**Kick-off: non-marking vacuum cup, 35 mm size**

Our customers run take-out robots on injection moulding machines. The robots lift glossy mouldings while these are still warm, and ordinary cups leave rings that show. We need a small round vacuum cup that leaves no visible mark. It is sold bare, as a wearing part for the robot's vacuum gripper.

**Work to be lifted**
- Surfaces are polished or finely grained, nearly flat, and up to 120 °C.
- The face is the trade's 35 mm size. In use, the cup must stay within a clear patch 40 mm across.
- Parts may lie up to 5 degrees askew in any direction. The cup must settle on them by itself.

**Load**
- The payload is 1 kg in a level lift.
- The working pull is 23 N along the cup's axis, which includes the robot's acceleration.
- The host supplies vacuum at 0.65 bar below ambient through a 6 x 4 mm hose. The cup must not be the narrowest point in that line.

**Fit**
- The cup goes on the customers' existing fittings. These have an 8 mm stem that ends in a flange 10 mm across and 2 mm thick, with at least 6 mm of free stem behind the flange.
- An operator must be able to change a cup by hand, without tools.
- The robot reaches into a narrow mould opening, so the cup may stand no more than 22 mm high, also when it is tilted.
- A hand carries many cups and moves fast. Each may weigh 6 g at most.

**Business**
- We plan for 100,000 a year.
- This is a cheap product that customers buy again and again, so cost matters a great deal.

The ejector, valve, hose and fitting belong to the host. Processes and suppliers are open.

# The design

## What the load asks of a 35 mm face

A 1 kg part weighs 9.8 N. The 23 N working pull therefore leaves 13 N for acceleration, about 1.3 g.

At 0.65 bar below ambient (0.065 N/mm²), 23 N needs 23 / 0.065 = 354 mm² of sealed area, a circle 21 mm across. The whole 35 mm face has 962 mm². There is room for a soft face that doesn't seal right out at its rim, but a seal near the centre would be too small. Where the face seals is the main question for holding force.

Other demands are a 5 degree tilt, no hard edge on the gloss, and a snap fit that holds 23 N yet comes off by hand.

## Choices that shape the cup

| Question | Option | Result |
|---|---|---|
| How to follow askew work | Bellows with a second fold | Adds about 6 mm, the height from waist to lip, and so reaches nearly 25 mm. The limit is 22. Loses. |
| | One skirt on a narrowed waist | 18.6 mm high. Chosen. |
| What touches the gloss | Bare rubber lip | Seals best, but presses along a thin line, which is what marks. Loses. |
| | Flat sponge ring over the lip | Spreads the pressure and fills fine grain. Costs a second piece and a bond. Chosen. |
| Body rubber | Nitrile | Cheap, but hardens in long use at 120 °C. Loses. |
| | Fluorocarbon rubber | Stands the heat, but 3.57 cm³ at 1.85 g/cm³ is 6.6 g for the body alone. Loses. |
| | Silicone | Stands the heat; 3.57 cm³ at 1.15 g/cm³ is 4.1 g. Chosen. |

## A socket that snaps on and holds

The fitting sets the socket. The entry bore is 7.3 mm across and 6 mm deep, followed by a groove 10 mm across and 2 mm high. The 8 mm stem stretches the bore by 0.7 mm, so the bore grips and seals without an O-ring. On its way in, the flange stretches it by 2.7 / 7.3 = 37 %, which soft silicone of 50 Shore A allows.

The load hangs on the shoulder behind the flange. Between stem and flange it has π/4 × (10² − 8²) = 28 mm², so 23 N gives 0.8 MPa on average. The groove's corner on that side has a 0.5 mm radius, because a sharp corner there would start a tear. The flange's edge presses into that radius first, so retention needs a pull test.

The neck is 16 mm across, which leaves 3 mm of wall round the groove. This is the weakest section of neck and waist in pull: 23 / (π/4 × (16² − 10²)) = 0.19 MPa.

The air hole is 4.2 mm, just over the hose's 4 mm bore.

## Waist and skirt

A 45 degree flank above the neck leads into a root with a 0.5 mm radius. After rounding, the waist is 14.3 mm across.

I estimate the tilting moment from the solid length between socket and mouth, 4.3 mm, with a modulus of 2.5 MPa: 2.5 × 2,040 mm⁴ × 0.087 / 4.3 = about 100 N mm. That is some 6 N at the rim, which the robot's approach can supply. At 5 degrees the skirt's back comes 0.7 mm nearer to the neck's shoulder, and the gap there is 1.7 mm.

The skirt tapers from 3 mm at the root to a 0.6 mm edge, so the rim is supple and the root resists collapse. Its back is domed at R30. Over a 12.3 mm chord this adds 0.6 mm in mid-skirt compared with a straight back. The mouth is a shallow cone, 3.7 mm deep, with a flat roof 9 mm across.

## Where the sponge seals

The ring is 35 mm outside, 12 mm inside and 2.5 mm thick. The sponge has closed cells, since open ones would let air in through the rim.

The ring is bonded only over the outer 3 mm. Further in, there is vacuum behind it as well, so it is pressed hardest on the work over the bond. A seal at the bond's inner edge, 29 mm across, holds 660 mm² × 0.065 = 43 N. At the middle of the band it is 52 N. If the sponge sealed only at its hole, just 7 N would remain, so flatness and an unbroken bond matter.

The sponge should give 25 to 40 %, or 0.6 to 1.0 mm. I expect the skirt to flatten by up to 3 mm, and the wide ring is its soft stop. The roof starts 6.3 mm from the work, so it still clears it by about 2 mm.

## Holding sponge to silicone

Common glues don't hold on silicone. The lip is primed and gets one closed bead of room-curing silicone. The bead fills the wedge between the flat ring and the conical mouth, and the smaller wedge at the lip's 0.4 mm bevel. It is 0.1 mm thick over the crest and is both fastening and seal.

At 23 N the vacuum still presses the joint shut, with 43 − 23 = 20 N. A puff of air to release the work loads it the other way.

## Making 100,000 a year

| Piece | Material | Process | What it asks of the shape |
|---|---|---|---|
| Cup body | Silicone, 50 Shore A | Compression moulding | Partings that are rings, and undercuts that stretch free |
| Bond | Room-curing silicone adhesive | Bought, dispensed as a bead | An even band at the rim |
| Face ring | Closed-cell silicone sponge (foam) | Die cutting from sliced sheet | Flat, with two plain circles |

Liquid silicone injection would be quicker per shot but needs a dearer tool and press. With a cure of about 3 minutes, one compression cavity would take 5,000 hours a year, so the tool has several.

The socket decides how the mould opens. The neck's wall has a section of 159 mm² at the bore, but only 123 mm² lie between the pin's 10 mm flange and a 16 mm cavity. The pin can't be drawn while the neck is enclosed. The mould therefore parts at the neck's shoulder, and the neck plate slides off first. The neck then swells to about 17.4 mm in open air as the pin leaves. Last, the empty neck is drawn through the waist plate and gives 11 %.

The other main parting runs round the lip's outer edge, which keeps flash off the bonding face.

## Assembly and service

1. Inspect and wash the body, stand it on its neck and prime the lip.
2. Dispense the bead just inside the lip.
3. Lower the ring along the axis, centred by a stepped pin through its hole and the air hole.
4. Press it lightly under a flat plate and let it cure for a day.
5. Test for leaks on glass and pull-test samples.

The cup has no cables or moving joints, and its air path is the ring's hole, the mouth, the air hole and the fitting. A worn face means a new cup, because the ring can't be replaced alone.

## Check against the brief

| Target | Verdict |
|---|---|
| 35 mm face within a 40 mm patch | Not shown yet. Tilt brings the rim to 18.2 mm from the axis; a flattened skirt adds about 1 mm by estimate, which leaves only 0.8 mm inside the 20 mm radius. The spread must be measured on a cup pressed down askew. |
| 22 mm high | Met: 18.6 mm, and 20.1 mm at full tilt. |
| 6 g | Met: 4.3 g without the sponge, and 5.3 g even with a heavy sponge of 0.5 g/cm³. |
| 1 kg, 23 N at 0.65 bar | To be tested. The area gives 43 N, but the sponge's sealing line and the socket's hold need pull tests. |
| Not the narrowest point | Met at nominal size: 4.2 mm against 4. The hole may not be moulded more than 0.2 mm under size. |
| 5 degrees askew | Clearance met; the moment is to be tested. |
| 120 °C | Within silicone's range, which reaches about 200 °C. Lasting set of the sponge and life of the bond are to be tested. |
| No visible mark | To be tested on polished and grained samples at 120 °C, also for the film that silicone can leave on gloss. |
| Existing fitting, changed by hand | The sizes match; push-on force is to be tested. |
| 100,000 a year | Open. Curing alone takes 5,000 cavity hours; the number of cavities must be set from the full cycle, with loading and demoulding. |
| Cheap | Not costed. The bond and its day of cure are the price of the soft face. A cost per cup, with this work included, has to be worked out before release. |

Two weak spots remain. Sponge leaks a little more than a bare lip, so its leakage on grained work must be checked against what the host's ejector can draw at 0.65 bar. The cup also drops its load when vacuum fails; a check valve in the host only delays that. A hot 1 kg part can hurt someone, so the cup's terms of use, printed on every bag of cups, allow it only on a robot with a fence that keeps people out of wherever a part can fall or be thrown, and with gates that stop the robot when opened. The fence belongs to the customer's machine, so the model that follows shows the cup alone.

design.py (build123d, millimetres) builds the pieces and their assembly, and ends with product, the parts list, where each made piece names the folder of its shop programs. Its other words: bodies: what moves as one, the first standing still; joins: how the copies of a body hold; order: each copy with the way it comes from, and how far; show: about six seconds of the product at work; stands: false if it is held, hung or bolted down; mounted: what a wall, door or bench holds; part_of: the larger machine; in_place: wound, tied or threaded where it sits; limbs: a latch, tab or flap that bends as part of its piece; carries: the load of its use; yearly: how many are made in a year; spec: the ratings, loads, sizes and flows of such a product; tools: tool points with their payload.

FILE: design.py
"""Single-layer 35 mm silicone vacuum cup with a non-marking sponge face, standing on its neck."""

from math import radians, tan

from build123d import *


# Cup body, outside
LIP_D = 35
BODY_H = 16
NECK_D = 16
NECK_H = 8.5
NECK_EDGE_R = 1
WAIST_DEPTH = 1.3  # to the corner under the root radius
WAIST_ANGLE = 45
WAIST_ROOT_R = 0.5
SKIRT_R = 30  # the domed back of the skirt
LIP_BEVEL = 0.4

# Cup body, mouth and air way
MOUTH_DEPTH = 3.7
ROOF_D = 9  # the flat middle of the conical mouth
AIR_HOLE_D = 4.2

# Socket: the trade's push-on seat for a cup fitting with a 10 x 2 flange; the bore grips and seals on its stem
BORE_D = 7.3
BORE_DEPTH = 6
GROOVE_D = 10
GROOVE_H = 2
GROOVE_CORNER_R = 0.5

# Face ring
RING_HOLE_D = 12
RING_T = 2.5

# Bond
BOND_LINE = 0.1  # over the lip's crest
BOND_W = 3  # from the rim inward

# Ratings
TILT = 5  # degrees each way that the waist gives to work lying askew
PULL_N = 23  # working pull; the face seals over the bond and lets go at about 50
PAYLOAD_KG = 1  # level lift
VACUUM_BAR = 0.65  # below ambient
CLEAR_BORE = 4  # that of the host's 6 x 4 hose

# Places that follow from the sizes
LIP_R = LIP_D / 2
NECK_R = NECK_D / 2
WAIST_Z = NECK_H + WAIST_DEPTH * tan(radians(WAIST_ANGLE))
RIM_Z = BODY_H - LIP_BEVEL
ROOF_Z = BODY_H - MOUTH_DEPTH
SEAT_Z = BORE_DEPTH + GROOVE_H
RING_Z = BODY_H + BOND_LINE
FACE_Z = RING_Z + RING_T

# Corners of the wall that the body shares with the bond and with its mould, as (radius, z)
SHOULDER = (NECK_R, NECK_H)  # the mould parts on this edge, to free the neck before its socket
RIM = (LIP_R, RIM_Z)
CREST = (LIP_R - LIP_BEVEL, BODY_H)
ROOF_EDGE = (ROOF_D / 2, ROOF_Z)


def make_cup_body():
    """Neck, waist and skirt in one silicone moulding; the neck's end face is z = 0."""
    neck_edge = (NECK_R, 0)
    waist_root = (NECK_R - WAIST_DEPTH, WAIST_Z)
    groove_corner = (GROOVE_D / 2, BORE_DEPTH)
    with BuildPart() as body:
        # Neck, waist, skirt and mouth
        with BuildSketch(Plane.XZ) as wall:
            with BuildLine():
                Polyline(RIM, CREST, ROOF_EDGE, (0, ROOF_Z), (0, 0), neck_edge, SHOULDER, waist_root)
                RadiusArc(RIM, waist_root, SKIRT_R)
            make_face()
            fillet(wall.vertices().sort_by_distance(neck_edge)[0], NECK_EDGE_R)
            fillet(wall.vertices().sort_by_distance(waist_root)[0], WAIST_ROOT_R)
        revolve(axis=Axis.Z)
        # Entry bore, and the groove that catches the fitting's flange
        with BuildSketch(Plane.XZ) as socket:
            Rectangle(BORE_D / 2, BORE_DEPTH, align=Align.MIN)
            with Locations((0, BORE_DEPTH)):
                Rectangle(GROOVE_D / 2, GROOVE_H, align=Align.MIN)
            fillet(socket.vertices().sort_by_distance(groove_corner)[0], GROOVE_CORNER_R)
        revolve(axis=Axis.Z, mode=Mode.SUBTRACT)
        # Air hole from the mouth to the socket
        with Locations((0, 0, ROOF_Z)):
            Hole(AIR_HOLE_D / 2, depth=ROOF_Z - SEAT_Z)
    return body.part


def make_bond():
    """The cured bead of adhesive: it fills the wedges on both sides of the lip's crest and seals the ring to it."""
    with BuildPart() as bond:
        # The gap between the mouth and the ring
        with BuildSketch(Plane.XZ):
            with BuildLine():
                Polyline(ROOF_EDGE, CREST, RIM, (LIP_R, RING_Z), (ROOF_D / 2, RING_Z), close=True)
            make_face()
        revolve(axis=Axis.Z)
        # Only the band at the rim is filled
        Hole(LIP_R - BOND_W)
    return bond.part


def make_face_ring():
    """The flat sponge ring that touches the work; its bonded side is z = 0."""
    with BuildPart() as ring:
        with BuildSketch():
            Circle(LIP_R)
            Circle(RING_HOLE_D / 2, mode=Mode.SUBTRACT)
        extrude(amount=RING_T)
    return ring.part


if __name__ == "__main__":
    assembly = Compound(children=[
        Location((0, 0, 0)) * make_cup_body(),  # Cup body-1
        Location((0, 0, 0)) * make_bond(),  # Bond-1
        Location((0, 0, RING_Z)) * make_face_ring(),  # Face ring-1
    ])

product = {
    "name": "Single-layer 35 mm silicone vacuum cup with a sponge face",
    "yearly": 100000,
    "part_of": "robot's vacuum gripper",  # sold bare, without the fitting
    "pieces": {
        "Cup body": {"folder": "cup_body", "material": "silicone", "finish": "translucent white silicone"},  # 50 Shore A
        # The adhesive is bought in cartridges; it is drawn as cured, with square edges
        "Bond": {"bought": "RTV silicone adhesive, dispensed bead", "material": "silicone", "finish": "clear", "grams": 0.15},
        "Face ring": {"folder": "face_ring", "material": "foam", "finish": "#f2ecd0 foam"},
    },
    "bodies": {"cup": ["Cup body-1", "Bond-1", "Face ring-1"]},
    # The lip is primed; the unbroken bead is both the fastening and the seal
    "joins": [["Bond-1", "Cup body-1", "glue"], ["Face ring-1", "Bond-1", "glue"]],
    # The cup is passive: it has no drives, cables or boards
    # The waist bends alike in every direction and springs back
    "limbs": [
        {"name": "waist tilt", "of": "Cup body-1", "box": [[-LIP_D, -LIP_D, WAIST_Z], [LIP_D, LIP_D, FACE_Z]],
         "at": [0, 0, WAIST_Z], "axis": [0, 1, 0], "range": [-TILT, TILT], "with": ["Bond-1", "Face ring-1"]},
    ],
    # The host's fitting holds only the neck; the work's pull reaches it through ring, bond, skirt and waist
    "stands": False,  # it hangs on the fitting in use, and stands on its neck when taken off
    "mounted": ["Cup body-1"],
    "carries": [{"on": ["Face ring-1"], "newtons": PULL_N, "way": [0, 0, 1]}],
    "tools": [{"on": "Face ring-1", "at": [0, 0, FACE_Z], "payload_kg": PAYLOAD_KG}],
    "order": [
        {"put": ["Cup body-1"]},
        {"put": ["Bond-1"], "in_place": "poured"},  # dispensed as a bead, which the ring spreads
        {"put": ["Face ring-1"], "from": [0, 0, 1], "travel": 10},
    ],
    "show": [
        {"move": {"waist tilt": TILT}, "seconds": 1.5},
        {"move": {"waist tilt": -TILT}, "seconds": 3},
        {"move": {"waist tilt": 0}, "seconds": 1.5},
    ],
    "spec": {
        "size": [LIP_D, LIP_D, FACE_Z],
        "grams": 4.5,
        "loads": [{"on": "Face ring-1", "newtons": PULL_N, "way": [0, 0, 1]}],
        # Air leaves by the ring's hole, the mouth, the air hole and the socket; ejector and valve are the host's
        "flows": [{"of": "air", "bar": -VACUUM_BAR, "in": [0, 0, FACE_Z - 1], "out": [0, 0, 1], "bore": CLEAR_BORE}],
    },
}
